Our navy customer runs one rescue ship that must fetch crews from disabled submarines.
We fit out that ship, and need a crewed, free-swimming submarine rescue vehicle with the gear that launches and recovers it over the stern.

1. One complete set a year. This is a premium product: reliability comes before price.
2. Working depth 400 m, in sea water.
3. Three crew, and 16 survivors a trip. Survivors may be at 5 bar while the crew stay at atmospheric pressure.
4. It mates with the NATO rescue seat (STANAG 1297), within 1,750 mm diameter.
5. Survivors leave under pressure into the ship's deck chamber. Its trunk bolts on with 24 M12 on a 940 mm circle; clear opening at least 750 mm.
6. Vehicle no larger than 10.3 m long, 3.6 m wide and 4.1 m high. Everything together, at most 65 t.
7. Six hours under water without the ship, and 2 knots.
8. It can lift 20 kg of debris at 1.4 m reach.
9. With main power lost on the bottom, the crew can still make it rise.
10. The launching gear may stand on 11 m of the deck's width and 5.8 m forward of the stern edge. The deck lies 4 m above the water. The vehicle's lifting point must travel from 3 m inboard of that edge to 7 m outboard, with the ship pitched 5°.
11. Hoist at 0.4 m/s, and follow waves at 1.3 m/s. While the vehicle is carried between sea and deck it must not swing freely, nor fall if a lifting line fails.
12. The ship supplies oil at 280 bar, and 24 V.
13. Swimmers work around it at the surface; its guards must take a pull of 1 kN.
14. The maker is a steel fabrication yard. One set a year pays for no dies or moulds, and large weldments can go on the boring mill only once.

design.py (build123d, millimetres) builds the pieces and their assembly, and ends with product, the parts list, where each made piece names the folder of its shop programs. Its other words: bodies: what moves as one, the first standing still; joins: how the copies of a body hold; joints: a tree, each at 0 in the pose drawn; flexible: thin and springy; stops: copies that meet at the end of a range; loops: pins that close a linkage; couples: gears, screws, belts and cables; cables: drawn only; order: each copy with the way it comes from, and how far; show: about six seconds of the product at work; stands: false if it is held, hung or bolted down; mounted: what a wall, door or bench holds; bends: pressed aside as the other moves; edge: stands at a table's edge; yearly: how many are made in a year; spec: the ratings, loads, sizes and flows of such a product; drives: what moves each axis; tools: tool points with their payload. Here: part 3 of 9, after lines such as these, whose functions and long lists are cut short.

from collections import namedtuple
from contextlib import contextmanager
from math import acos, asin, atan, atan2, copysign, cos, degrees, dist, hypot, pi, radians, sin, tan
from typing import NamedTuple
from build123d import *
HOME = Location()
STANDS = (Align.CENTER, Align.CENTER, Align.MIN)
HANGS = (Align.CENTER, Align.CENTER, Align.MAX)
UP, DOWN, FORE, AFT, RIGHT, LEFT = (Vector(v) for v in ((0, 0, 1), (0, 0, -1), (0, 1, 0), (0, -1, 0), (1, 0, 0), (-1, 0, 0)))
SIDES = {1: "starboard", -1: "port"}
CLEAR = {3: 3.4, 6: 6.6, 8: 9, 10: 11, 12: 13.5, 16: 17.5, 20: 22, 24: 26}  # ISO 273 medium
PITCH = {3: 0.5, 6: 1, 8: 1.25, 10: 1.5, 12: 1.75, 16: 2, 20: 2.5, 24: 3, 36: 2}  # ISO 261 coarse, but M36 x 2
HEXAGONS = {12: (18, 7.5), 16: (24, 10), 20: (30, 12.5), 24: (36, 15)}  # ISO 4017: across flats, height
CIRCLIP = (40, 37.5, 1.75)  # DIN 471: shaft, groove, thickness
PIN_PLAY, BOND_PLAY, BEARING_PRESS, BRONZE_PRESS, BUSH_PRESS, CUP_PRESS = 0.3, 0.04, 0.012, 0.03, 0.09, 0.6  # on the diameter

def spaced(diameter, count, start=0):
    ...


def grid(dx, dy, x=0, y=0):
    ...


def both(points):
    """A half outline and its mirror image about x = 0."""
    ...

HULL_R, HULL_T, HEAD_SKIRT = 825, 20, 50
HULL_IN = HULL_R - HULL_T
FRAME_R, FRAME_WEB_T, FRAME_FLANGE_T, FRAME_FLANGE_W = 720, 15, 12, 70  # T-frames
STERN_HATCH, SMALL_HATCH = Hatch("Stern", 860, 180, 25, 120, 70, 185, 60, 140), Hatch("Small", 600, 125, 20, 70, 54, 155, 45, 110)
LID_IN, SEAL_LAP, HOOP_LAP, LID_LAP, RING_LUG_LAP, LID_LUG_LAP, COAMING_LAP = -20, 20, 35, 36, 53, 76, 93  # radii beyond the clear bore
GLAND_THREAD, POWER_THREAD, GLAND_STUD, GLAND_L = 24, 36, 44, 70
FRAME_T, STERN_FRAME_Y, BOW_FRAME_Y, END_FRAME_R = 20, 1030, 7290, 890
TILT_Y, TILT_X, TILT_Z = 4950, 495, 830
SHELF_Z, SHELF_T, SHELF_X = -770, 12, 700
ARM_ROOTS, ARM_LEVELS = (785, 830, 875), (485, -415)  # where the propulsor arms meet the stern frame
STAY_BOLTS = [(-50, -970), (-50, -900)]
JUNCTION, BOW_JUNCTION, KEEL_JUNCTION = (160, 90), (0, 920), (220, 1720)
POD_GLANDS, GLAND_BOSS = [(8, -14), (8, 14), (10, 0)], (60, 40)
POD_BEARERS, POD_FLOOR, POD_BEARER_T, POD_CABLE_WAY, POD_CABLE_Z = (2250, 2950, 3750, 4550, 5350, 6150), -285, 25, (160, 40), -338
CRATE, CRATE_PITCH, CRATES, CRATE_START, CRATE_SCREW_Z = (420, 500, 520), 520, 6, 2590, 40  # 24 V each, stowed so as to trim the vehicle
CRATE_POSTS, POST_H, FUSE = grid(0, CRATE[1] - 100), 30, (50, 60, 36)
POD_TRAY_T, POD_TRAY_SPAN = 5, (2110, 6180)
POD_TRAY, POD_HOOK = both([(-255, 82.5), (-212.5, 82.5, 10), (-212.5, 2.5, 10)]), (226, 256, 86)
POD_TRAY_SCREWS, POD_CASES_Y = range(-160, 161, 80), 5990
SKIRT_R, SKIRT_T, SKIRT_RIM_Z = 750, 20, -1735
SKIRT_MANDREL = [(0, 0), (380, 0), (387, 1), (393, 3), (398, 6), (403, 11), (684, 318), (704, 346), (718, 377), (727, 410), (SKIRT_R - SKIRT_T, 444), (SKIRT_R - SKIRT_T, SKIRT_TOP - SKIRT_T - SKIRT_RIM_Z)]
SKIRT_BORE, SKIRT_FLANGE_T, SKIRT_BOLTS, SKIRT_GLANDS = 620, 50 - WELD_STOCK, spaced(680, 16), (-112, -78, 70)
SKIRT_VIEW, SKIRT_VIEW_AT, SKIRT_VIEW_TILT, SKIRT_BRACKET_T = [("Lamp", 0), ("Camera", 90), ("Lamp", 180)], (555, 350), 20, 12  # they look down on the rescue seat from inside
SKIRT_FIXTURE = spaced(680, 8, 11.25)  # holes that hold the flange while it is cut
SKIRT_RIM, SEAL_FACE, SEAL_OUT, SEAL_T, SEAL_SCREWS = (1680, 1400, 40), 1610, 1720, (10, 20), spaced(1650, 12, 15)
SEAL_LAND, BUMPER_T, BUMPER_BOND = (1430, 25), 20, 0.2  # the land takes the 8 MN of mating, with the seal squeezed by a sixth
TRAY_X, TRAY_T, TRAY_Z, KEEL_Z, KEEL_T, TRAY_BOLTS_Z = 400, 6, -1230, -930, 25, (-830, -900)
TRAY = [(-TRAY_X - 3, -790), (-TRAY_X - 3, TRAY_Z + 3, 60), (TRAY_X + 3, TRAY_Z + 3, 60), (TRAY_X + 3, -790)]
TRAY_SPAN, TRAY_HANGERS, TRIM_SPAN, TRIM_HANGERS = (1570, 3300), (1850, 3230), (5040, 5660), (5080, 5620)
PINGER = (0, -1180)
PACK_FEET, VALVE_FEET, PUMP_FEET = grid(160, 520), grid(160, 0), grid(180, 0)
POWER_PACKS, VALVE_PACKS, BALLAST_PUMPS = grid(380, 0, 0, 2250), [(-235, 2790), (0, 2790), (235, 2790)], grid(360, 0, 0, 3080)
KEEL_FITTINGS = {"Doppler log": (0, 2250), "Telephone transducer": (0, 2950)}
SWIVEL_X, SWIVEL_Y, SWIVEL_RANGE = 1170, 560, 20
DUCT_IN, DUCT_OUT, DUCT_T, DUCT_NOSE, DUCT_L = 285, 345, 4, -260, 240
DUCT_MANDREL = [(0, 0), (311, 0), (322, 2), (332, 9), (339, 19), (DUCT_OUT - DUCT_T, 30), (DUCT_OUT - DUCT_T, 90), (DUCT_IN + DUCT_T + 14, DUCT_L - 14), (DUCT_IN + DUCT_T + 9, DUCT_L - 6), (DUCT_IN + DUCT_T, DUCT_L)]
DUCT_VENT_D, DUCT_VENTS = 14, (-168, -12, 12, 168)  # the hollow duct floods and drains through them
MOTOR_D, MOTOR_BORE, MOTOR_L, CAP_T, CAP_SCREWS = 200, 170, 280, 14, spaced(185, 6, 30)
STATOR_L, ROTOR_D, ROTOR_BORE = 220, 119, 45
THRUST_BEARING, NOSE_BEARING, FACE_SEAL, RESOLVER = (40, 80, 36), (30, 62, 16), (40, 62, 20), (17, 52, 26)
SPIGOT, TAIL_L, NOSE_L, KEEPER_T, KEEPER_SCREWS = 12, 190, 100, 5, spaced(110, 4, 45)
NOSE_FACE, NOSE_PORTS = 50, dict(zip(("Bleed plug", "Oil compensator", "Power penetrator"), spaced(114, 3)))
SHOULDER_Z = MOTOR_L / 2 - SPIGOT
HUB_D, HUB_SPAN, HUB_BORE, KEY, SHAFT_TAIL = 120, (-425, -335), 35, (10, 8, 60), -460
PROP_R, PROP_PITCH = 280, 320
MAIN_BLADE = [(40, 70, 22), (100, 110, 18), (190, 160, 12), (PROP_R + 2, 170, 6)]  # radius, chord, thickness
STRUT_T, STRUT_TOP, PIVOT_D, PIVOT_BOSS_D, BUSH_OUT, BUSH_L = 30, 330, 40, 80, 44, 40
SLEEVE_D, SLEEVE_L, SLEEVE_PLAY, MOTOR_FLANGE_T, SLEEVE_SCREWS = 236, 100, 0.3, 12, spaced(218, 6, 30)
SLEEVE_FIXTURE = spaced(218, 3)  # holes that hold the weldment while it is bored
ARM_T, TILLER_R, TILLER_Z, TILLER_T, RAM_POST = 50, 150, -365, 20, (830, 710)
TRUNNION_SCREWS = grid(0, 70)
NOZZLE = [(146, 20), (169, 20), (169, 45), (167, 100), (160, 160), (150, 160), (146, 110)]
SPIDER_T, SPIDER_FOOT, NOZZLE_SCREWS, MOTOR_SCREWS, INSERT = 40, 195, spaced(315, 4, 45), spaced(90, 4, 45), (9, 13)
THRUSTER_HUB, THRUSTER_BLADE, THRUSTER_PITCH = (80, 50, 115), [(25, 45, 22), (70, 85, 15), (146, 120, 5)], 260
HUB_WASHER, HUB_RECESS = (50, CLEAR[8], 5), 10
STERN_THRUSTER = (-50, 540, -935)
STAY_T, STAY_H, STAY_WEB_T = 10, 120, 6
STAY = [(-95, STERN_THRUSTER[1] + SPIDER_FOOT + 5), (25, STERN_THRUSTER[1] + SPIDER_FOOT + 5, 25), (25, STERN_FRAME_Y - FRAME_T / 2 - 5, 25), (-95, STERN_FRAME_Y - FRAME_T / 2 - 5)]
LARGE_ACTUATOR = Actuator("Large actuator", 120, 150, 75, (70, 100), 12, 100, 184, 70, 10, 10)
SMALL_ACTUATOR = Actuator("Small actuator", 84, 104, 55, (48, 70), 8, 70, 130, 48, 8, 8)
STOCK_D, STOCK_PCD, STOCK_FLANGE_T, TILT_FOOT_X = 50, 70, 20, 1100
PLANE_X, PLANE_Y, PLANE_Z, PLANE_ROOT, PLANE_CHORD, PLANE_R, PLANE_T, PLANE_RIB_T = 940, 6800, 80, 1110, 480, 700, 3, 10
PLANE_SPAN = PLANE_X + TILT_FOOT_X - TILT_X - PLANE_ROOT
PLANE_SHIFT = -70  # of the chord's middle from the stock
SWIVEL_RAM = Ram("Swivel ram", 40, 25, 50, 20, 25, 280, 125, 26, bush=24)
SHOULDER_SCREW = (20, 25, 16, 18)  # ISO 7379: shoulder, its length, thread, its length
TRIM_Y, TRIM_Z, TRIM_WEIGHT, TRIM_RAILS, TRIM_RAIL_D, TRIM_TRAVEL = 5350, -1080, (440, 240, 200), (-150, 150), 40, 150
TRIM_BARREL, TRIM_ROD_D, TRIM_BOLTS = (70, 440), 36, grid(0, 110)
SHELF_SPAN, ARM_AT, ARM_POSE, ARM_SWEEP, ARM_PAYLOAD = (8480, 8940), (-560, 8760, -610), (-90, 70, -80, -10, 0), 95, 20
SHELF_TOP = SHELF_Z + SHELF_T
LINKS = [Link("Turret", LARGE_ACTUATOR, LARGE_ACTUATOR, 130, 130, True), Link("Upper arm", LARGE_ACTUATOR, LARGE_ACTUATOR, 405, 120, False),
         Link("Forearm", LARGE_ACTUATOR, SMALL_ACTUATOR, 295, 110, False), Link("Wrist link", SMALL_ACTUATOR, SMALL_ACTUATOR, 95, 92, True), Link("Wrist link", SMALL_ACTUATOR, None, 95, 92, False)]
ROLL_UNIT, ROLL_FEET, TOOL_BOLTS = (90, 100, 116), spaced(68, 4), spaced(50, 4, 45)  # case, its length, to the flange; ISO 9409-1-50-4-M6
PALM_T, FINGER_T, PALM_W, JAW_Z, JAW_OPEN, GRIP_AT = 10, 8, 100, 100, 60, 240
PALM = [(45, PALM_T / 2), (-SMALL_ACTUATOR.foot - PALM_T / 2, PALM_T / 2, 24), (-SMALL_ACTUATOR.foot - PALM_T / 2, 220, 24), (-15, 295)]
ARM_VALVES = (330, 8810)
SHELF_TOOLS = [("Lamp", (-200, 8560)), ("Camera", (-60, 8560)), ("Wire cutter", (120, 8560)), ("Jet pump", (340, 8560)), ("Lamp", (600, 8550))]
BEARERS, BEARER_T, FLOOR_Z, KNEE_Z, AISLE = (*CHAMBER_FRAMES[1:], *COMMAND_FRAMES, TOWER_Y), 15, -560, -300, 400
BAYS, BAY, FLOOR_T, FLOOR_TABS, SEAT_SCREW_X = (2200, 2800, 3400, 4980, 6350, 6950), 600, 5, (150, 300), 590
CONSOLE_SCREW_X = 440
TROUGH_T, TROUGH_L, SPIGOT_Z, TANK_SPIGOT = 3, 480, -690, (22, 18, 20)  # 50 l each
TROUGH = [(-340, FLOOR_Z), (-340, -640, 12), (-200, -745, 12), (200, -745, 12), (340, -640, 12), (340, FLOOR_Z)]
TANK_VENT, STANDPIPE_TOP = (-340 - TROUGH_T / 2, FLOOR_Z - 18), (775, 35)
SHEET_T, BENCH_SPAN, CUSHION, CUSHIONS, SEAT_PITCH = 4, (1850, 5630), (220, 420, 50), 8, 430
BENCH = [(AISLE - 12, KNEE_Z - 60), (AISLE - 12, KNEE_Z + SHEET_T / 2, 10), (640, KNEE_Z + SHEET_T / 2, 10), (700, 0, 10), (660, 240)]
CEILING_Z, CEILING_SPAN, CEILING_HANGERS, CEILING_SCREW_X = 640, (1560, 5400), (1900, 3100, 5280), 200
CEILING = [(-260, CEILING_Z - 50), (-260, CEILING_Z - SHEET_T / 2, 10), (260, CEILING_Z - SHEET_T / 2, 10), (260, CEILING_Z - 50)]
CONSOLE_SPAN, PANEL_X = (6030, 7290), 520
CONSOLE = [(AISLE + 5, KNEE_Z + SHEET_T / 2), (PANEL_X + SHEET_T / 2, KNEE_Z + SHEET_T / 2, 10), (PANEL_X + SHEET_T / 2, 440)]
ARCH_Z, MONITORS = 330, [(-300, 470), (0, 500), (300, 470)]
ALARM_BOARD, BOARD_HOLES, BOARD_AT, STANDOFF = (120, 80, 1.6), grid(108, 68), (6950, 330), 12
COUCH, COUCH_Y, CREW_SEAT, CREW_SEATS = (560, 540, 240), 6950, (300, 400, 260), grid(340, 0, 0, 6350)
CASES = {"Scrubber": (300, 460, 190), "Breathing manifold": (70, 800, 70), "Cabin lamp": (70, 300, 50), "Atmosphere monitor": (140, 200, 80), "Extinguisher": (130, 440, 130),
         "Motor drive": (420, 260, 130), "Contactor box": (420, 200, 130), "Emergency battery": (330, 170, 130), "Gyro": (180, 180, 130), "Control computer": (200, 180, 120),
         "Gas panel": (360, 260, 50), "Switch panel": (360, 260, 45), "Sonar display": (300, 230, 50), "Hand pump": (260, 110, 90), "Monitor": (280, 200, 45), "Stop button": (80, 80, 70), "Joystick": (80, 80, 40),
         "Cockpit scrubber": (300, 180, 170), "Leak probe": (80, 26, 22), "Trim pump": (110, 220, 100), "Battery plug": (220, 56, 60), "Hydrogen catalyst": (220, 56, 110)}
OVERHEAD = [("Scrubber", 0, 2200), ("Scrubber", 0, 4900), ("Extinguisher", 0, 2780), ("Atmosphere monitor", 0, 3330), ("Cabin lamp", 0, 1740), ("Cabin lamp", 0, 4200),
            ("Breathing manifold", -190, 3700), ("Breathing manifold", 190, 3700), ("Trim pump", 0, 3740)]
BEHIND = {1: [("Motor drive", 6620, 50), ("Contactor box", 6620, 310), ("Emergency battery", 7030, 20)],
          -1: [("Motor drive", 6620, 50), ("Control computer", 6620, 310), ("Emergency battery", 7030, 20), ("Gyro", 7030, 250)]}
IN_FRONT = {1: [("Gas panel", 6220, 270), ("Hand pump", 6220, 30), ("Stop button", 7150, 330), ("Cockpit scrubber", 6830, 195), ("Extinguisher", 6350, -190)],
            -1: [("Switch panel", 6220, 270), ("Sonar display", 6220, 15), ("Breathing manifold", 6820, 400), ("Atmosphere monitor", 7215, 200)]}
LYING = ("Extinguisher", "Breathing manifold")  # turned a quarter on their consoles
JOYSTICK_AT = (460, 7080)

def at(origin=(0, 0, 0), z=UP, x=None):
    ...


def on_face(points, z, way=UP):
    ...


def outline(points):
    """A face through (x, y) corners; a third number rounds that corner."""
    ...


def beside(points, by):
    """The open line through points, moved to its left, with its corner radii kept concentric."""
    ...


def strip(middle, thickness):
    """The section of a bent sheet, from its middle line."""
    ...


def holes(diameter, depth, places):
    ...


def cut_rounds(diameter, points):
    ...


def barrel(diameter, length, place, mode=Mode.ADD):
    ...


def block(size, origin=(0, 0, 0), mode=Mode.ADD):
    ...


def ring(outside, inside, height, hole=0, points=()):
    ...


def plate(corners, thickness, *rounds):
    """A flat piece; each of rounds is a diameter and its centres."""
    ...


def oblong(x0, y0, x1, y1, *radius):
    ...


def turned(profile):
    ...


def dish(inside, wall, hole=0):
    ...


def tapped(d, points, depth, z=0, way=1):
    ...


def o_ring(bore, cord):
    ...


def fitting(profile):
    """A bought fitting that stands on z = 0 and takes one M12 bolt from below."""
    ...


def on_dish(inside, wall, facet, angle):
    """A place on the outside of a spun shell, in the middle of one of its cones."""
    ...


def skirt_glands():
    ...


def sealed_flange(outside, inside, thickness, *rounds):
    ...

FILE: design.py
def pod_cases():
    return [(name, at((side * CRATE[0] / 2, POD_TRAY[1][1] / 2 + 1, POD_TRAY_SPAN[1] - POD_CASES_Y), LEFT * side, UP)) for name, side in zip(("Battery plug", "Hydrogen catalyst"), SIDES)]


def make_battery_plug():
    return case("Battery plug")


def make_hydrogen_catalyst():
    return case("Hydrogen catalyst", 8)


def screw_in(length, tail):
    with BuildPart() as part:
        with BuildSketch():
            RegularPolygon(18, 6, major_radius=False)
        extrude(amount=12)
        Cylinder(16, length, align=STANDS)
        Cylinder(GLAND_THREAD / 2, tail, align=HANGS)
    return part.part


def make_pod_relief_valve():
    return screw_in(45, 20)


def make_hydrogen_sensor():
    return screw_in(16, GLAND_STUD)


def crate_screws():
    return [at((side * (CRATE[0] / 2 + POD_TRAY_T), POD_TRAY_T + CRATE_SCREW_Z, POD_TRAY_SPAN[1] - CRATE_START - k * CRATE_PITCH), RIGHT * side) for k in range(CRATES) for side in SIDES]


def pod_tray_screws():
    return [at((x, POD_TRAY_T, POD_TRAY_SPAN[1] - POD_BEARERS[-1]), FORE) for x in POD_TRAY_SCREWS]


def make_battery_tray():
    with BuildPart() as tray:
        extrude(strip(POD_TRAY, POD_TRAY_T), POD_TRAY_SPAN[1] - POD_TRAY_SPAN[0])
        holes(CLEAR[12], POD_TRAY_T, crate_screws() + pod_tray_screws())
        holes(CLEAR[8], POD_TRAY_T, case_places(pod_cases()))
    return tray.part


def make_battery_crate():
    width, length, height = CRATE
    with BuildPart() as crate:
        block(CRATE)
        chamfer(crate.edges().filter_by(Axis.Y).group_by(Axis.Z)[0], 10)
        with Locations(*((x, 0, height) for x in (-100, 100))):
            Box(30, length - 80, 12, align=STANDS)
        with Locations(*on_face(CRATE_POSTS, height)):
            Cylinder(16, POST_H, align=STANDS)
        holes(10, 22, on_face(CRATE_POSTS, height + POST_H))
        holes(12, 28, [at((side * width / 2, 0, CRATE_SCREW_Z), RIGHT * side) for side in SIDES])
    return crate.part


CRATE_THREADS = [{"male": False, "d": 12, "pitch": PITCH[12], "from": [side * CRATE[0] / 2, 0, CRATE_SCREW_Z], "to": [side * (CRATE[0] / 2 - 28), 0, CRATE_SCREW_Z]} for side in SIDES]


def terminal_fuse():
    with BuildPart() as fuse:
        block(FUSE)
        Cylinder(5, 15, align=HANGS)
    return fuse.part


def make_traction_fuse():
    return terminal_fuse()


def make_instrument_fuse():
    return terminal_fuse()


def make_skirt():
    with BuildPart() as skirt:
        add(dish(SKIRT_MANDREL, SKIRT_T, SKIRT_BORE))
        holes(CLEAR[16], SKIRT_T, on_face(SKIRT_BOLTS, 0))
        holes(GLAND_BOSS[0], 2 * SKIRT_T, [spot * Pos(0, 0, 5) for spot in skirt_glands()])
    return skirt.part


def make_skirt_bracket():
    foot, (r, z) = [Vector(*SKIRT_MANDREL[5]) * share + Vector(*SKIRT_MANDREL[6]) * (1 - share) for share in (0.4, 0.02)], SKIRT_VIEW_AT
    return plate([*((p.X, p.Y) for p in foot), (r + 20, z + 40, 20), (r - 40, z + 40, 20), (r - 40, z - 60, 20)], SKIRT_BRACKET_T, (CLEAR[12], [SKIRT_VIEW_AT]))


def make_skirt_flange():
    return sealed_flange(SMALL_HATCH.bore + 2 * COAMING_LAP, SKIRT_BORE, SKIRT_FLANGE_T, (16, SKIRT_BOLTS), (CLEAR[6], SKIRT_FIXTURE))


def make_skirt_rim():
    return ring(*SKIRT_RIM, 8, SEAL_SCREWS)


def make_skirt_land():
    return ring(2 * SKIRT_R, *SEAL_LAND)


def make_skirt_seal_back():
    return ring(SKIRT_RIM[0], 2 * SKIRT_R, SEAL_T[0], CLEAR[8], SEAL_SCREWS)


def make_skirt_seal_face():
    return ring(SEAL_FACE, 2 * SKIRT_R, SEAL_T[1])


def make_skirt_bumper():
    return ring(SEAL_OUT + 10, SKIRT_RIM[0] + BUMPER_BOND, BUMPER_T)


def make_seal_clamp_ring():
    return ring(SKIRT_RIM[0] - 4, SEAL_FACE + 14, 6, CLEAR[8], SEAL_SCREWS)


def stud_valve(diameter, length):
    with BuildPart() as valve:
        Cylinder(diameter / 2, length, align=STANDS)
        barrel(diameter - 16, diameter + 40, at((-diameter / 2 - 20, 0, length - diameter / 2), RIGHT))
        Cylinder(GLAND_THREAD / 2, 34, align=HANGS)
    return valve.part


def make_flood_valve():
    return stud_valve(56, 90)


def make_bulkhead_valve():
    return stud_valve(50, 70)


def make_hull_stop_valve():
    with BuildPart() as valve:
        add(turned([(0, -34), (GLAND_THREAD / 2, -34), (GLAND_THREAD / 2, 0), (20, 0), (20, 60), (0, 60)]))
        barrel(16, 50, at((0, 0, 40), RIGHT))
        barrel(44, 12, at((45, 0, 40), RIGHT))
    return valve.part


def make_equalising_valve():
    with BuildPart() as valve:
        add(make_hull_stop_valve())
        barrel(50, 24, at((0, 0, 60), UP))
    return valve.part


def make_skirt_ejector():
    return stud_valve(52, 100)


def make_keel_hanger():
    with BuildPart() as hanger:
        with BuildSketch():
            add(outline(oblong(-TRAY_X, KEEL_Z, TRAY_X, -600)))
            Circle(HULL_R, mode=Mode.SUBTRACT)
            cut_rounds(90, [(-290, -850), (290, -850)])
        extrude(amount=KEEL_T)
        holes(12, 32, [at((side * TRAY_X, z, KEEL_T / 2), RIGHT * side) for side in SIDES for z in TRAY_BOLTS_Z])
    return hanger.part


def tray_bolts(span, hangers):
    """A tray is drawn with z running aft from its forward edge."""
    return [at((side * (TRAY_X + TRAY_T), z, span[1] - y), RIGHT * side) for side in SIDES for y in hangers for z in TRAY_BOLTS_Z]


def under_tray(span, points):
    return [at((x, TRAY_Z, span[1] - y), AFT, RIGHT) for x, y in points]


def feet(centres, pattern):
    return [(x + u, y + v) for x, y in centres for u, v in pattern]


def tray_feet():
    return feet(POWER_PACKS, PACK_FEET) + feet(VALVE_PACKS, VALVE_FEET) + feet(BALLAST_PUMPS, PUMP_FEET)

def make_machinery_tray():
    with BuildPart() as tray:
        extrude(strip(TRAY, TRAY_T), TRAY_SPAN[1] - TRAY_SPAN[0])
        holes(CLEAR[12], TRAY_T, tray_bolts(TRAY_SPAN, TRAY_HANGERS) + under_tray(TRAY_SPAN, [*tray_feet(), *KEEL_FITTINGS.values(), KEEL_JUNCTION]))
        holes(90, TRAY_T, under_tray(TRAY_SPAN, [(-220, 1720), (0, 1720), (0, 2480), (-220, 3215), (0, 3215), (220, 3215)]))
    return tray.part


def make_tray_end():
    edge = beside(TRAY, TRAY_T / 2)
    with BuildPart() as end:
        with BuildSketch():
            add(outline([(-TRAY_X, -990), *edge[1:3], (TRAY_X, -990)]))
            for x0, x1, z0 in ((-370, -215, -1190), (-170, 130, -1140), (175, 370, -1190)):
                add(outline(oblong(x0, z0, x1, -1030, 25)), mode=Mode.SUBTRACT)
            cut_rounds(CLEAR[12], [PINGER])
        extrude(amount=10)
    return end.part


def bolted_box(size, pattern, d, depth):
    with BuildPart() as part:
        block(size)
        chamfer(part.edges().filter_by(Axis.Z), min(size) / 12)
        holes(d, depth, on_face(pattern, 0, DOWN))
    return part.part


def make_power_pack():
    with BuildPart() as pack:
        add(bolted_box((210, 600, 50), PACK_FEET, 12, 28))
        barrel(260, 620, at((0, -310, 150), FORE))
        for y in (-340, 310):
            barrel(280, 30, at((0, y, 150), FORE))
    return pack.part


def make_valve_pack():
    with BuildPart() as pack:
        add(bolted_box((210, 240, 130), VALVE_FEET, 12, 28))
        with Locations((0, 0, 130)), GridLocations(50, 110, 4, 2):
            Cylinder(14, 25, align=STANDS)
    return pack.part


def make_ballast_pump():
    with BuildPart() as pump:
        add(bolted_box((230, 110, 40), PUMP_FEET, 12, 28))
        barrel(140, 170, at((-140, 0, 100), RIGHT))
        barrel(100, 120, at((20, 0, 100), RIGHT))
    return pump.part


def bearing_rings(size):
    bore, outside, width = size
    middle = (bore + outside) / 2
    return ring(middle - 0.1, bore, width), ring(outside, middle, width)


def make_motor_housing():
    r, bore, half, seat = (MOTOR_D - SLEEVE_PLAY) / 2, MOTOR_BORE / 2, MOTOR_L / 2, SLEEVE_L / 2
    flange = [(r, seat), (SLEEVE_D / 2, seat), (SLEEVE_D / 2, seat + MOTOR_FLANGE_T), (r, seat + MOTOR_FLANGE_T)]
    with BuildPart() as housing:
        add(turned([(bore + 1, -half), (r - 1, -half), (r, 1 - half), *flange, (r, half), (bore + 1, half), (bore, half - 1), (bore, 1 - half)]))
        holes(6, 16, on_face(CAP_SCREWS, half) + on_face(CAP_SCREWS, -half, DOWN))
        holes(CLEAR[8], MOTOR_FLANGE_T, on_face(SLEEVE_SCREWS, seat + MOTOR_FLANGE_T))
    return housing.part


def make_motor_sleeve(stock=0):
    r = MOTOR_D / 2
    with BuildPart() as sleeve:
        add(turned([(r - stock, 0), (SLEEVE_D / 2, 0), (SLEEVE_D / 2, SLEEVE_L), (r + 0.5, SLEEVE_L), (r - stock, SLEEVE_L - 0.5 - stock)]))
        holes(CLEAR[8], SLEEVE_L, on_face(SLEEVE_FIXTURE, SLEEVE_L))
        holes(8, 24, on_face(SLEEVE_SCREWS, SLEEVE_L))
    return sleeve.part


def cap_flange():
    """Spigot with its O-ring groove, and flange: both end caps have it."""
    r, out = MOTOR_BORE / 2 - 0.03, (MOTOR_D - SLEEVE_PLAY) / 2
    return [(r - 1, SPIGOT), (r, SPIGOT - 1), (r, 8), (r - 2.3, 8), (r - 2.3, 4), (r, 4), (r, 0), (out, 0), (out, -CAP_T), (84, -CAP_T)]


def make_motor_tail_cap():
    seat, seal = SPIGOT - THRUST_BEARING[2], FACE_SEAL[2] - TAIL_L
    with BuildPart() as cap:
        add(turned([*cap_flange(), (82, -40), (HUB_D / 2, -TAIL_L), (FACE_SEAL[1] / 2, -TAIL_L), (FACE_SEAL[1] / 2, seal), (24, seal), (24, -60), (35, -60), (35, seat),
                    (THRUST_BEARING[1] / 2, seat), (THRUST_BEARING[1] / 2, SPIGOT)]))
        holes(CLEAR[6], CAP_T, on_face(CAP_SCREWS, 0))
        holes(6, 25, on_face(KEEPER_SCREWS, SPIGOT))
    return cap.part


def make_motor_nose_cap():
    seat, race, pocket = SPIGOT - NOSE_BEARING[2] - 2, (NOSE_BEARING[1] + BOND_PLAY) / 2, 8 - NOSE_FACE
    with BuildPart() as cap:
        add(turned([*cap_flange(), (84, 2 - NOSE_FACE), (82, -NOSE_FACE), (22, -NOSE_FACE), (22, -NOSE_L), (0, -NOSE_L), (0, pocket), (RESOLVER[1] / 2, pocket), (RESOLVER[1] / 2, seat), (race, seat), (race, SPIGOT)]))
        holes(CLEAR[6], CAP_T, on_face(CAP_SCREWS, 0))
        holes(GLAND_THREAD, NOSE_L, [at((0, 0, -NOSE_L), DOWN)])
        for name, spot in NOSE_PORTS.items():
            holes(POWER_THREAD if name == "Power penetrator" else GLAND_THREAD, NOSE_FACE + SPIGOT, on_face([spot], -NOSE_FACE, DOWN))
    return cap.part


def make_oil_compensator():
    return turned([(0, -20), (GLAND_THREAD / 2, -20), (GLAND_THREAD / 2, 0), (18, 0), (18, 14), (32, 18), (32, 120), (8, 124), (8, 140), (0, 140)])


def make_bleed_plug():
    with BuildPart() as plug:
        add(turned([(0, -16), (GLAND_THREAD / 2, -16), (GLAND_THREAD / 2, 0), (16, 0), (16, 6), (0, 6)]))
        with BuildSketch(Plane.XY.offset(6)):
            RegularPolygon(6, 6, major_radius=False)
        extrude(amount=-10, mode=Mode.SUBTRACT)
    return plug.part


def make_bearing_keeper():
    return ring(128, 70, KEEPER_T, CLEAR[6], KEEPER_SCREWS)


def make_propeller_shaft():
    hub, journal, clip = HUB_BORE / 2 - 0.02, THRUST_BEARING[0] / 2, -SHOULDER_Z - THRUST_BEARING[2]
    nose, end, tight = SHOULDER_Z + NOSE_BEARING[2] + 2, SHOULDER_Z + NOSE_BEARING[2] + RESOLVER[2] + 6, BEARING_PRESS / 2
    with BuildPart() as shaft:
        add(turned([(0, SHAFT_TAIL), (10, SHAFT_TAIL), (12, SHAFT_TAIL + 2), (12, HUB_SPAN[0] + 2), (10, HUB_SPAN[0] + 2), (10, HUB_SPAN[0] + 9), (hub - 1, HUB_SPAN[0] + 9), (hub, HUB_SPAN[0] + 10),
                    (hub, HUB_SPAN[1]), (journal - 1, HUB_SPAN[1]), (journal, HUB_SPAN[1] + 2), (journal, clip - 10), (journal + tight, clip - 5), (journal + tight, clip - 1.9),
                    (CIRCLIP[1] / 2, clip - 1.9), (CIRCLIP[1] / 2, clip), (journal + tight, clip), (journal + tight, -SHOULDER_Z),
                    (25, -SHOULDER_Z), (25, -STATOR_L / 2), (ROTOR_BORE / 2 - 0.02, -STATOR_L / 2), (ROTOR_BORE / 2 - 0.02, SHOULDER_Z - 2), (19, SHOULDER_Z), (NOSE_BEARING[0] / 2 + tight, SHOULDER_Z),
                    (NOSE_BEARING[0] / 2 + tight, nose - 1), (NOSE_BEARING[0] / 2 - 1, nose), (RESOLVER[0] / 2 - 0.02, nose), (RESOLVER[0] / 2 - 0.02, end - 1), (RESOLVER[0] / 2 - 1, end), (0, end)]))
        with BuildSketch(Plane((HUB_BORE / 2 - 5, 0, sum(HUB_SPAN) / 2), x_dir=UP, z_dir=RIGHT)):
            SlotOverall(KEY[2], KEY[0])
        extrude(amount=KEY[1], mode=Mode.SUBTRACT)
    return shaft.part


def make_shaft_key():
    with BuildPart() as key:
        with BuildSketch():
            SlotOverall(KEY[2], KEY[0])
        extrude(amount=KEY[1])
    return key.part


def make_propeller_nut():
    with BuildPart() as nut:
        with BuildSketch():
            RegularPolygon(HEXAGONS[24][0] / 2, 6, major_radius=False)
        extrude(amount=21.5)
        Cylinder(17, 28, align=STANDS)
        Cylinder(12, 28, align=STANDS, mode=Mode.SUBTRACT)
    return nut.part


def make_propeller_washer():
    return ring(80, 24.5, 6)


def make_motor_stator():
    return ring(MOTOR_BORE - 0.04, ROTOR_D + 2, STATOR_L)


def make_motor_rotor():
    return ring(ROTOR_D, ROTOR_BORE, STATOR_L - 20)


def make_thrust_bearing_inner_ring():
    return bearing_rings(THRUST_BEARING)[0]


def make_thrust_bearing_outer_ring():
    return bearing_rings(THRUST_BEARING)[1]


def make_nose_bearing_inner_ring():
    return bearing_rings(NOSE_BEARING)[0]


def make_nose_bearing_outer_ring():
    return bearing_rings(NOSE_BEARING)[1]


def make_face_seal():
    return ring(FACE_SEAL[1] + CUP_PRESS, FACE_SEAL[0], FACE_SEAL[2])


def make_resolver_stator():
    return ring(RESOLVER[1] - 0.04, 34, RESOLVER[2])


def make_resolver_rotor():
    return ring(33, RESOLVER[0], RESOLVER[2])


def make_cap_o_ring():
    return o_ring(165, 3)


def blade_section(radius, chord, thickness, pitch, hand):
    """A blade's section on the plane x = radius: a hexagon that lies at the pitch angle."""
    angle = hand * atan(pitch / (2 * pi * radius))
    foil = [(-0.5, -0.12), (0, -0.5), (0.5, -0.12), (0.5, 0.12), (0, 0.5), (-0.5, 0.12)]
    return Wire.make_polygon([(radius, u * chord * cos(angle) - v * thickness * sin(angle), u * chord * sin(angle) + v * thickness * cos(angle)) for u, v in foil])


def blades(rows, pitch, count, tip, hand=1):
    blade = Solid.make_loft([blade_section(*row, pitch, hand) for row in rows], ruled=True) & Solid.make_cylinder(tip, 400, Plane.XY.offset(-200))
    return [blade.rotate(Axis.Z, 360 * k / count) for k in range(count)]


def make_main_propeller():
    with BuildPart() as propeller:
        Cylinder(HUB_D / 2, HUB_SPAN[1] - HUB_SPAN[0])
        add(blades(MAIN_BLADE, PROP_PITCH, 3, PROP_R))
        Cylinder(HUB_BORE / 2, HUB_D, mode=Mode.SUBTRACT)
        Box(HUB_BORE / 2 + 3.3, KEY[0], HUB_D, align=(Align.MIN, Align.CENTER, Align.CENTER), mode=Mode.SUBTRACT)
    return propeller.part


def duct_vents():
    return [on_dish(DUCT_MANDREL, DUCT_T, 5, angle) for angle in DUCT_VENTS]


def make_duct_skin():
    with BuildPart() as skin:
        add(dish(DUCT_MANDREL, DUCT_T, 2 * (DUCT_IN + DUCT_T)))
        holes(DUCT_VENT_D, 3 * DUCT_T, [spot * Pos(0, 0, DUCT_T) for spot in duct_vents()])
    return skin.part


def make_duct_liner():
    return ring(2 * (DUCT_IN + DUCT_T), 2 * DUCT_IN, DUCT_L + DUCT_T + 2)


def make_motor_strut():
    r, grip = SLEEVE_D / 2, DUCT_NOSE - 90
    return plate([(-SLEEVE_L / 2, r), (SLEEVE_L / 2, r), (50, STRUT_TOP), (-60, STRUT_TOP), (-150, 380, 60), (grip, 380, 20), (grip, DUCT_OUT), (DUCT_NOSE + 18, DUCT_OUT, 8), (DUCT_NOSE + 18, 300, 20), (-100, 240, 60)], STRUT_T)


def pivot_boss(arm_face, stock):
    length, bore = abs(arm_face) - 2 - STRUT_TOP, BUSH_OUT / 2 - stock
    return turned([(0, 0), (PIVOT_BOSS_D / 2, 0), (PIVOT_BOSS_D / 2, length - 2), (PIVOT_BOSS_D / 2 - 2, length), (bore, length), (bore, length - BUSH_L - 2), (0, length - BUSH_L - 2)])


def make_upper_pivot_boss(stock=0):
    return pivot_boss(ARM_LEVELS[0] - ARM_T / 2, stock)


def make_lower_pivot_boss(stock=0):
    return pivot_boss(ARM_LEVELS[1] + ARM_T / 2, stock)


def flanged_bush(bore):
    r = (BUSH_OUT + BUSH_PRESS) / 2
    return turned([(bore / 2, 2 - BUSH_L), (r, 2 - BUSH_L), (r, 0), (26, 0), (26, 1.9), (bore / 2, 1.9)])


def make_swivel_bush():
    return flanged_bush(PIVOT_D)


def make_swivel_trunnion():
    r, tip = PIVOT_D / 2 - 0.04, ARM_T + BUSH_L - 2
    with BuildPart() as trunnion:
        add(turned([(0, -10), (44, -10), (45, -9), (45, 0), (r, 0), (r, tip - 2), (r - 1, tip), (0, tip)]))
        holes(CLEAR[8], 10, on_face(TRUNNION_SCREWS, 0))
    return trunnion.part


def make_tiller():
    return plate([(-55, -55, 50), (30, -55), (TILLER_R + 25, -25, 20), (TILLER_R + 25, 25, 20), (30, 55), (-55, 55, 50)], TILLER_T, (PIVOT_BOSS_D, [(0, 0)]), (SHOULDER_SCREW[2], [(TILLER_R, 0)]))


def make_propulsor_arm():
    root, tip = STERN_FRAME_Y - FRAME_T / 2, SWIVEL_X + 60
    with BuildPart() as arm:
        add(plate([(660, SWIVEL_Y - 60, 20), (tip, SWIVEL_Y - 60, 55), (tip, SWIVEL_Y + 60, 55), (950, SWIVEL_Y + 80, 60), (900, root), (760, root), (745, 800)], ARM_T,
                  (PIVOT_D, [(SWIVEL_X, SWIVEL_Y)]), (8, [(SWIVEL_X + x, SWIVEL_Y + y) for x, y in TRUNNION_SCREWS])))
        holes(16, 46, [at((x, root, ARM_T / 2), FORE) for x in ARM_ROOTS])
    return arm.part


def make_ram_post():
    return ring(50, SHOULDER_SCREW[2], TILLER_Z + TILLER_T - ARM_LEVELS[1] - ARM_T / 2)


def make_shoulder_screw():
    shoulder, length, thread, tail = SHOULDER_SCREW
    return turned([(0, -tail), (thread / 2, -tail), (thread / 2, 0), (shoulder / 2 - 0.04, 0), (shoulder / 2 - 0.04, length + 0.5), (15, length + 0.5), (15, length + 14), (0, length + 14)])


def ram_eye(size, neck):
    with BuildPart() as eye:
        with BuildSketch(Plane.XZ):
            Circle(size.pin)
            with Locations((neck / 2, 0)):
                Rectangle(abs(neck), 1.5 * size.pin)
            Circle((size.bush or size.pin) / 2, mode=Mode.SUBTRACT)
        extrude(amount=size.eye_w / 2, both=True)
    return eye.part


def ram_parts(size):
    """Where the bore starts, the piston's length, and where the barrel ends."""
    floor, piston = size.neck + 0.3 * size.bore, 0.5 * size.bore
    return floor, piston, min(size.closed - 1.3 * size.pin - size.bare, floor + piston + size.stroke + 4 * size.bore)


def ram_barrel(size):
    floor, piston, front = ram_parts(size)
    with BuildPart() as part:
        barrel(size.tube, front - size.neck, at((size.neck, 0, 0), RIGHT))
        for x in (floor, front - size.bore):
            barrel(0.3 * size.bore + 8, 0.6 * size.tube + 6, Pos(x, 0, 0))
        barrel(size.bore, piston + size.stroke, at((floor, 0, 0), RIGHT), Mode.SUBTRACT)
        barrel(size.rod + 0.1, front, at((floor, 0, 0), RIGHT), Mode.SUBTRACT)
        add(ram_eye(size, size.neck))
    return part.part


def ram_rod(size):
    floor, piston, _ = ram_parts(size)
    with BuildPart() as part:
        barrel(size.bore - 0.1, piston, at((floor - size.closed, 0, 0), RIGHT))
        barrel(size.rod, size.closed - floor - 1.2 * size.pin, at((floor - size.closed, 0, 0), RIGHT))
        add(ram_eye(size, -1.3 * size.pin))
    return part.part


def damper_name(size):
    return f"hydraulic damping cylinder {size.bore}/{size.rod} x {size.stroke}, 280 bar, eyes with self-lubricating bushes for {size.pin} mm pins, with its own throttle and relief valves and make-up reservoir"


def ram_name(size):
    return f"hydraulic cylinder {size.bore}/{size.rod} x {size.stroke}, 280 bar, bushed eyes for {size.pin} mm pins, with load-holding valves and position sensor"


def make_swivel_ram_barrel():
    return ram_barrel(SWIVEL_RAM)


def make_swivel_ram_rod():
    return ram_rod(SWIVEL_RAM)


def make_eye_bush():
    return ring(SWIVEL_RAM.bush + BRONZE_PRESS, SWIVEL_RAM.pin, SWIVEL_RAM.eye_w)


def make_thruster_nozzle():
    with BuildPart() as nozzle:
        add(turned(NOZZLE))
        holes(INSERT[0], 21, on_face(NOZZLE_SCREWS, SPIDER_T / 2, DOWN))
    return nozzle.part


def make_nozzle_insert():
    with BuildPart() as insert:
        barrel(*INSERT, at((0, 0, 0), DOWN))
        holes(8, INSERT[1], [HOME])
    return insert.part


def make_thruster_propeller():
    diameter, start, end = THRUSTER_HUB
    with BuildPart() as propeller:
        barrel(diameter, end - start, Pos(0, 0, start))
        add([Pos(0, 0, (start + end) / 2) * blade for blade in blades(THRUSTER_BLADE, THRUSTER_PITCH, 4, NOZZLE[0][0] - 3)])
        with BuildSketch(Plane.XY.offset(start)):
            RegularPolygon(10.15, 6, major_radius=False)
        extrude(amount=end - start, mode=Mode.SUBTRACT)
        holes(HUB_WASHER[0] + 2, HUB_RECESS + 0.3, [Pos(0, 0, end)])
    return propeller.part


def make_hub_washer():  # it is clamped to the shaft's end, and only keeps the nylon hub on
    return ring(*HUB_WASHER)


def make_thruster_spider():
    inside, outside = NOZZLE[0][0], NOZZLE[1][0] + 4
    with BuildPart() as spider:
        with BuildSketch():
            Circle(outside)
            add(outline(both([(70, 140), (52, SPIDER_FOOT)])))
            Circle(inside, mode=Mode.SUBTRACT)
            Circle(62)
            Rectangle(2 * inside + 10, 20)
            Rectangle(20, 2 * inside + 10)
            Circle(30.2, mode=Mode.SUBTRACT)
            cut_rounds(CLEAR[8], NOZZLE_SCREWS + MOTOR_SCREWS)
        extrude(amount=SPIDER_T)
        holes(10, 22, [at((x, SPIDER_FOOT, SPIDER_T / 2), FORE) for x in (-STOCK_PCD / 2, STOCK_PCD / 2)])
    return spider.part


def make_thruster_motor():
    face = -SPIDER_T / 2
    with BuildPart() as motor:
        add(turned([(0, -290), (40, -290), (52, -270), (52, -90), (60, -80), (60, face), (30, face), (30, 25), (12.55, 25), (12.55, -40), (25, -40), (25, -200), (0, -200)]))
        for y in (-25, 25):
            barrel(24, 70, at((0, y, -240), RIGHT))
        holes(8, 20, on_face(MOTOR_SCREWS, face))
    return motor.part


def make_thruster_motor_shaft():
    _, start, end = THRUSTER_HUB
    with BuildPart() as shaft:
        add(turned([(0, -199.9), (24.95, -199.9), (24.95, -40.1), (12.5, -40.1), (12.5, start), (0, start)]))
        with BuildSketch(Plane.XY.offset(start)):
            RegularPolygon(10, 6, major_radius=False)
        extrude(amount=end - start - HUB_RECESS)
        holes(8, 20, [Pos(0, 0, end - HUB_RECESS)])
    return shaft.part


def make_thruster_stay():
    with BuildPart() as stay:
        extrude(strip(STAY, STAY_T), STAY_H)
        holes(CLEAR[10], STAY_T, [at((STERN_THRUSTER[0], STAY[0][1] + STAY_T / 2, STAY_H / 2 + z), FORE) for z in (-STOCK_PCD / 2, STOCK_PCD / 2)])
        holes(CLEAR[12], STAY_T, [at((x, STAY[-1][1] - STAY_T / 2, STAY_H / 2 + z - STERN_THRUSTER[2]), AFT) for x, z in STAY_BOLTS])
    return stay.part


def make_stay_web():
    return plate(STAY, STAY_WEB_T)


def actuator_feet(size, depth=0):
    return [at((x, -size.foot - depth, z), AFT) for x, z in grid(*size.foot_holes)]


def actuator_case(size):
    with BuildPart() as case:
        Cylinder(size.case / 2, size.length)
        with Locations((0, -size.foot / 2, 0)):
            Box(size.foot_holes[0] + 2.5 * size.foot_screw, size.foot, size.foot_holes[1] + 2.5 * size.foot_screw)
        Cylinder(size.case / 4 + 0.05, size.length, mode=Mode.SUBTRACT)
        holes(size.foot_screw, 2.25 * size.foot_screw, actuator_feet(size))
    return case.part


def actuator_output(size):
    inner, outer = size.length / 2 + 0.2, size.span / 2
    with BuildPart() as output:
        add(turned([(0, -outer), (size.flange / 2, -outer), (size.flange / 2, -inner), (size.case / 4, -inner), (size.case / 4, inner), (size.flange / 2, inner), (size.flange / 2, outer), (0, outer)]))
        holes(size.screw, outer - inner, on_face(spaced(size.circle, 4), outer) + on_face(spaced(size.circle, 4), -outer, DOWN))
    return output.part


def case_threads(size):
    return [{"male": False, "d": size.foot_screw, "pitch": PITCH[size.foot_screw], "from": [x, -size.foot, z], "to": [x, 2.25 * size.foot_screw - size.foot, z]} for x, z in grid(*size.foot_holes)]


def output_threads(size):
    return [t for way in (1, -1) for t in tapped(size.screw, spaced(size.circle, 4), (size.span - size.length) / 2 - 0.2, way * size.span / 2, -way)]


def make_large_actuator_case():
    return actuator_case(LARGE_ACTUATOR)


def make_large_actuator_output():
    return actuator_output(LARGE_ACTUATOR)


def make_stock_flange():
    return ring(LARGE_ACTUATOR.flange, STOCK_D, STOCK_FLANGE_T, CLEAR[10], spaced(STOCK_PCD, 4))


def make_tilt_stock():  # it tilts a thruster or a plane; its end is open, so that it floods
    return ring(STOCK_D, STOCK_D - 20, TILT_FOOT_X - TILT_X - LARGE_ACTUATOR.span / 2)


def plane_arc():
    """The middle line of one skin: two short flats and the roll between them."""
    half = PLANE_CHORD / 2
    return [(-half, PLANE_T / 2 + 1), (0, PLANE_T / 2 + 1 + half * tan(asin((half - 20) / PLANE_R)), PLANE_R), (half, PLANE_T / 2 + 1)]


def make_plane_skin():
    with BuildPart() as skin:
        extrude(strip(plane_arc(), PLANE_T), PLANE_SPAN)
    return skin.part


def make_plane_rib():
    inside = beside(plane_arc(), -PLANE_T / 2)
    with BuildPart() as rib:
        with BuildSketch():
            add(outline([*inside, *((x, -y, *r) for x, y, *r in inside[::-1])]))
            Rectangle(PLANE_CHORD - 24, PLANE_CHORD, mode=Mode.INTERSECT)
            cut_rounds(STOCK_D, [(-PLANE_SHIFT, 0)])
        extrude(amount=PLANE_RIB_T)
    return rib.part


def make_plane_bracket():
    with BuildPart() as bracket:
        with BuildSketch():
            add(outline([(700, PLANE_Z - 200), (830, PLANE_Z - 200), (PLANE_X + 75, PLANE_Z - 60, 20), (PLANE_X + 75, PLANE_Z + 60, 20), (790, PLANE_Z + 200), (700, PLANE_Z + 200)]))
            Circle(HULL_R, mode=Mode.SUBTRACT)
            cut_rounds(CLEAR[12], grid(*LARGE_ACTUATOR.foot_holes[::-1], PLANE_X, PLANE_Z))
        extrude(amount=FRAME_T)
    return bracket.part


def trim_ends():
    return [at((side * (TRAY_X + TRAY_T), TRIM_Z, TRIM_SPAN[1] - TRIM_Y - y), RIGHT * side) for side in SIDES for y in (0, *TRIM_RAILS)]


def make_trim_tray():
    with BuildPart() as tray:
        extrude(strip(TRAY, TRAY_T), TRIM_SPAN[1] - TRIM_SPAN[0])
        holes(CLEAR[12], TRAY_T, tray_bolts(TRIM_SPAN, TRIM_HANGERS) + trim_ends())
    return tray.part


def make_trim_weight():
    length, height, thickness = TRIM_WEIGHT
    with BuildPart() as weight:
        add(plate(oblong(-length / 2, -height / 2, length / 2, height / 2, 20), thickness, (BUSH_OUT, [(y, 0) for y in TRIM_RAILS]), (TRIM_BARREL[0] + 1, [(0, 0)])))
        holes(12, 30, on_face(TRIM_BOLTS, thickness))
    return weight.part


def make_trim_bush():
    return flanged_bush(TRIM_RAIL_D + 0.15)


def tapped_bar(diameter, length=2 * TRAY_X):
    with BuildPart() as bar:
        Cylinder(diameter / 2, length)
        holes(12, 32, [Pos(0, 0, length / 2), at((0, 0, -length / 2), DOWN)])
    return bar.part


def make_trim_rail():
    return tapped_bar(TRIM_RAIL_D)


def make_trim_cylinder_rod():
    with BuildPart() as rod:
        add(tapped_bar(TRIM_ROD_D))
        Cylinder(24.95, 40)
    return rod.part


def make_trim_cylinder_barrel():
    face = TRIM_WEIGHT[2] / 2
    with BuildPart() as part:
        Cylinder(TRIM_BARREL[0] / 2, TRIM_BARREL[1])
        block((80, 140, 12), (0, 0, face))
        Cylinder(25, 2 * TRIM_TRAVEL + 40, mode=Mode.SUBTRACT)
        Cylinder(TRIM_ROD_D / 2 + 0.05, TRIM_BARREL[1], mode=Mode.SUBTRACT)
        holes(CLEAR[12], 12, on_face(TRIM_BOLTS, face + 12))
    return part.part


MAIN_MOTOR = "frameless brushless motor 170 x 220, 120 V 7.5 kW, 100 N m, 700 rpm, runs in oil"
THRUSTER_MOTOR = "subsea axial piston motor 14 cm3, 180 bar, 35 N m, with thrust bearings, lip seals and speed sensor"
LARGE_ROTARY = "helical hydraulic rotary actuator 700 N m, 190 degrees, with bearings, load-holding valves and position encoder"
TRIM_CYLINDER = "through-rod hydraulic cylinder 50/36 x 300, 180 bar, with load-holding valves and position sensor"


def make_bow_shelf():
    drains = [(x, 8840) for x in (-300, -150, 0, 130, 560)]
    return plate(oblong(-SHELF_X - 30, SHELF_SPAN[0], SHELF_X + 30, SHELF_SPAN[1], 30), SHELF_T, (CLEAR[12], [spot for _, spot in SHELF_TOOLS] + feet([ARM_VALVES], VALVE_FEET)), (90, drains))


def make_arm_upright():
    x, _, z = ARM_AT
    return plate([(x - 110, SHELF_TOP), (x + 110, SHELF_TOP), (x + 58, z - 110), (x + 58, z + 75, 15), (x - 58, z + 75, 15), (x - 58, z - 110)], FRAME_T, (CLEAR[12], grid(*LARGE_ACTUATOR.foot_holes, x, z)))


def link_cheek(link):
    """One of a link's two sides, which are screwed to an actuator's flanges."""
    size, half = link.on, link.width / 2
    return plate(both([(half, link.length), (half, -half, half - 2)]), size.link_t, (CLEAR[size.screw], spaced(size.circle, 4)), (60, [(0, y) for y in range(110, link.length - 70, 90)]))


def link_web(link, other_feet=()):
    """The end of a link, which carries the next actuator."""
    pattern = grid(*link.carries.foot_holes[::-1 if link.crossed else 1])
    return plate(oblong(-link.width / 2, -link.on.span / 2, link.width / 2, link.on.span / 2), link.on.link_t, (CLEAR[link.carries.foot_screw], [*pattern, *other_feet]))


def make_turret_cheek():
    return link_cheek(LINKS[0])


def make_turret_web():
    return link_web(LINKS[0])


def make_upper_arm_cheek():
    return link_cheek(LINKS[1])


def make_upper_arm_web():
    return link_web(LINKS[1])


def make_forearm_cheek():
    return link_cheek(LINKS[2])


def make_forearm_web():
    return link_web(LINKS[2])


def make_wrist_link_cheek():
    return link_cheek(LINKS[3])


def make_wrist_link_web():
    return link_web(LINKS[3], ROLL_FEET)


def make_small_actuator_case():
    return actuator_case(SMALL_ACTUATOR)


def make_small_actuator_output():
    return actuator_output(SMALL_ACTUATOR)


def make_wrist_roll_case():
    diameter, length, _ = ROLL_UNIT
    with BuildPart() as case:
        add(turned([(0, 0), (diameter / 2, 0), (diameter / 2, length), (20.05, length), (20.05, length - 20), (25, length - 20), (25, 30), (0, 30)]))
        holes(8, 20, on_face(ROLL_FEET, 0, DOWN))
    return case.part


def make_wrist_roll_output():
    _, length, face = ROLL_UNIT
    with BuildPart() as output:
        add(turned([(0, 30.1), (24.95, 30.1), (24.95, length - 20.1), (20, length - 20.1), (20, length + 0.2), (35, length + 0.2), (35, face), (0, face)]))
        holes(6, 16, on_face(TOOL_BOLTS, face))
    return output.part


def make_fixed_jaw():
    with BuildPart() as jaw:
        extrude(strip(PALM, PALM_T), PALM_W)
        holes(CLEAR[6], PALM_T, [at((x, PALM_T, PALM_W / 2 + z), FORE) for x, z in TOOL_BOLTS])
        holes(CLEAR[8], PALM_T, [at((-SMALL_ACTUATOR.foot, JAW_Z + y, PALM_W / 2 + z), RIGHT) for y, z in grid(*SMALL_ACTUATOR.foot_holes)])
    return jaw.part


def make_jaw_finger():
    return plate([(-38, -38, 36), (45, -38, 36), (62, 110, 60), (0, 198), (-22, 190), (22, 115, 30), (8, 55, 20), (-38, 30, 25)], FINGER_T, (CLEAR[8], spaced(SMALL_ACTUATOR.circle, 4)))


def make_wire_cutter():
    return fitting([(55, 0), (55, 110), (42, 115), (42, 220), (12, 225), (12, 270), (30, 275), (30, 290)])


def make_jet_pump():
    return fitting([(80, 0), (80, 70), (50, 90), (50, 200), (25, 210), (25, 260)])


SMALL_ROTARY = "helical hydraulic rotary actuator 200 N m, 190 degrees, with bearings, load-holding valves and position encoder"
WRIST_ROTARY = "hydraulic wrist actuator 150 N m, 340 degrees, with bearings, load-holding valves and position encoder"


def case_feet(name):
    length, width, _ = CASES[name]
    return grid(length - 40, 0) if length >= width else grid(0, width - 40)


def case(name, bezel=0):
    """A bought case with two M8 threads in its back; bezel frames a screen or a panel in its face."""
    length, width, height = CASES[name]
    with BuildPart() as part:
        add(bolted_box(CASES[name], case_feet(name), 8, 16))
        if bezel:
            block((length - 2 * bezel, width - 2 * bezel, 4), (0, 0, height - 4), Mode.SUBTRACT)
    return part.part


def studded(name, diameter, height, columns, rows):
    """A case with rows of knobs, gauges or couplings on its face."""
    length, width, face = CASES[name]
    with BuildPart() as part:
        add(case(name))
        with Locations((0, 0, face)), GridLocations(length / columns, width / rows, columns, rows):
            Cylinder(diameter / 2, height, align=STANDS)
    return part.part


def case_holes(name):
    return tapped(8, case_feet(name), 16)


def floor_bearer(radius):
    with BuildPart() as bearer:
        with BuildSketch():
            Circle(radius)
            add(outline(both([(AISLE, FLOOR_Z), (AISLE, KNEE_Z), (HULL_R, KNEE_Z), (HULL_R, -HULL_R)])), mode=Mode.INTERSECT)
            cut_rounds(80, [(0, -665), (-490, -410), (490, -410)])
        extrude(amount=BEARER_T)
        holes(8, 20, [at((side * x, z, BEARER_T / 2), FORE) for side in SIDES for x, z in ((SEAT_SCREW_X, KNEE_Z), (CONSOLE_SCREW_X, KNEE_Z), *((tab, FLOOR_Z) for tab in FLOOR_TABS))])
    return bearer.part


def make_floor_bearer():
    return floor_bearer(FRAME_R)


def make_tower_bearer():
    return floor_bearer(HULL_IN)


def floor_screws():
    return [(side * x, end * BAY / 2) for side in SIDES for x, end in zip(FLOOR_TABS, (1, -1))]


def make_floor_plate():
    with BuildPart() as floor:
        with BuildSketch():
            Rectangle(2 * AISLE - 40, BAY - 64)
            with Locations(*((x, y - copysign(10, y)) for x, y in floor_screws())):
                RectangleRounded(100, 70, 10)
            cut_rounds(CLEAR[8], floor_screws())
        extrude(amount=FLOOR_T)
    return floor.part

def make_ballast_tank():
    with BuildPart() as tank:
        extrude(strip(TROUGH, TROUGH_T), TROUGH_L)
        holes(TANK_SPIGOT[1], TROUGH_T, [at((*TANK_VENT, TROUGH_L / 2), LEFT)])
    return tank.part


def make_ballast_tank_end():
    return plate(beside(TROUGH, TROUGH_T / 2), TROUGH_T, (TANK_SPIGOT[1], [(0, SPIGOT_Z)]))


def make_tank_spigot():
    return ring(*TANK_SPIGOT)


def knee_screws(span, x):
    """A bench or a console is drawn with z running aft from its forward edge."""
    return [at((x, KNEE_Z + SHEET_T, span[1] - y), FORE) for y in BEARERS if span[0] < y < span[1]]


def make_bench():
    """It is drilled for both sides; the port one is turned end for end."""
    length, screws = BENCH_SPAN[1] - BENCH_SPAN[0], knee_screws(BENCH_SPAN, SEAT_SCREW_X)
    with BuildPart() as part:
        extrude(strip(BENCH, SHEET_T), length)
        holes(CLEAR[8], SHEET_T, screws + [Pos(0, 0, length - 2 * spot.position.Z) * spot for spot in screws])
    return part.part


def handed_line(points, side):
    return [(side * x, *rest) for x, *rest in points]


def handed_places(places, side):
    return [Pos((side - 1) * spot.position.X, 0, 0) * spot for spot in places]


def pad(size):
    with BuildPart() as part:
        block(size)
        fillet(part.edges().group_by(Axis.Z)[-1], min(size) / 4)
    return part.part


def make_seat_cushion():
    return pad((CUSHION[0] - 60, *CUSHION[1:]))


def make_pilot_couch():
    return pad(COUCH)


def make_crew_seat():
    return pad(CREW_SEAT)


def make_ceiling_hanger():
    with BuildPart() as hanger:
        with BuildSketch():
            Circle(FRAME_R)
            add(outline(oblong(-250, CEILING_Z, 250, FRAME_R)), mode=Mode.INTERSECT)
        extrude(amount=BEARER_T)
        holes(8, 20, [at((side * CEILING_SCREW_X, CEILING_Z, BEARER_T / 2), AFT) for side in SIDES])
    return hanger.part


def ceiling_screws():
    return [at((side * CEILING_SCREW_X, CEILING_Z - SHEET_T, CEILING_SPAN[1] - y), AFT) for side in SIDES for y in CEILING_HANGERS]


def overhead():
    return [(name, at((x, CEILING_Z - SHEET_T, CEILING_SPAN[1] - y), AFT, RIGHT)) for name, x, y in OVERHEAD]


def on_console(side):
    """The cases on a console, each with the place of its back."""
    out, fore = RIGHT * side, CONSOLE_SPAN[1]
    cases = [(name, at((side * (PANEL_X + SHEET_T), z, fore - y), out, UP)) for name, y, z in BEHIND[side]]
    cases += [(name, at((side * PANEL_X, z, fore - y), -out, FORE if name in LYING else UP)) for name, y, z in IN_FRONT[side]]
    return [*cases, ("Joystick", at((side * JOYSTICK_AT[0], KNEE_Z + SHEET_T, fore - JOYSTICK_AT[1]), FORE, UP))]


def case_places(cases):
    return [back * Pos(*foot) for name, back in cases for foot in case_feet(name)]


def board_seat():
    return at((PANEL_X + SHEET_T, BOARD_AT[1], CONSOLE_SPAN[1] - BOARD_AT[0]), RIGHT, UP)


def make_ceiling_tray():
    with BuildPart() as tray:
        extrude(strip(CEILING, SHEET_T), CEILING_SPAN[1] - CEILING_SPAN[0])
        holes(CLEAR[8], SHEET_T, ceiling_screws() + case_places(overhead()))
    return tray.part


def console(side):
    with BuildPart() as part:
        extrude(strip(handed_line(CONSOLE, side), SHEET_T), CONSOLE_SPAN[1] - CONSOLE_SPAN[0])
        holes(CLEAR[8], SHEET_T, handed_places(knee_screws(CONSOLE_SPAN, CONSOLE_SCREW_X), side) + case_places(on_console(side)))
        if side > 0:
            holes(CLEAR[3], SHEET_T, [board_seat() * Pos(*spot) for spot in BOARD_HOLES])
    return part.part


def make_starboard_console():
    return console(1)


def make_port_console():
    return console(-1)


def make_monitor_arch():
    with BuildPart() as arch:
        with BuildSketch():
            Circle(FRAME_R)
            add(outline(oblong(-470, ARCH_Z, 470, FRAME_R)), mode=Mode.INTERSECT)
            cut_rounds(CLEAR[8], feet(MONITORS, case_feet("Monitor")))
        extrude(amount=SHEET_T)
    return arch.part


def make_alarm_board():
    length, width, thickness = ALARM_BOARD
    return plate(oblong(-length / 2, -width / 2, length / 2, width / 2), thickness, (3.2, BOARD_HOLES))


def make_board_standoff():
    with BuildPart() as standoff:
        with BuildSketch():
            RegularPolygon(2.75, 6, major_radius=False)
            Circle(1.5, mode=Mode.SUBTRACT)
        extrude(amount=STANDOFF)
    return standoff.part


def make_scrubber():
    return studded("Scrubber", 160, 15, 1, 2)


def make_cockpit_scrubber():
    return studded("Cockpit scrubber", 120, 15, 2, 1)


def make_breathing_manifold():
    return studded("Breathing manifold", 22, 30, 1, 10)


def make_cabin_lamp():
    return case("Cabin lamp", 10)


def make_atmosphere_monitor():
    return case("Atmosphere monitor", 20)


def make_extinguisher():
    with BuildPart() as part:
        add(bolted_box((60, CASES["Extinguisher"][1], 24), case_feet("Extinguisher"), 8, 16))
        barrel(110, 360, at((0, -200, 75), FORE))
        barrel(40, 60, at((0, 160, 75), FORE))
    return part.part


def make_motor_drive():
    return case("Motor drive", 15)


def make_contactor_box():
    return case("Contactor box", 15)


def make_emergency_battery():
    return studded("Emergency battery", 18, 12, 2, 1)


def make_gyro():
    return case("Gyro")


def make_control_computer():
    return case("Control computer", 15)


def make_gas_panel():
    return studded("Gas panel", 63, 22, 4, 3)


def make_switch_panel():
    return studded("Switch panel", 14, 16, 6, 4)


def make_sonar_display():
    return case("Sonar display", 18)


def make_hand_pump():
    return studded("Hand pump", 36, 25, 4, 1)


def make_monitor():
    return case("Monitor", 14)


def make_stop_button():
    return studded("Stop button", 40, 28, 1, 1)


def make_leak_probe():
    return case("Leak probe")


def make_trim_pump():
    return studded("Trim pump", 80, 20, 1, 1)
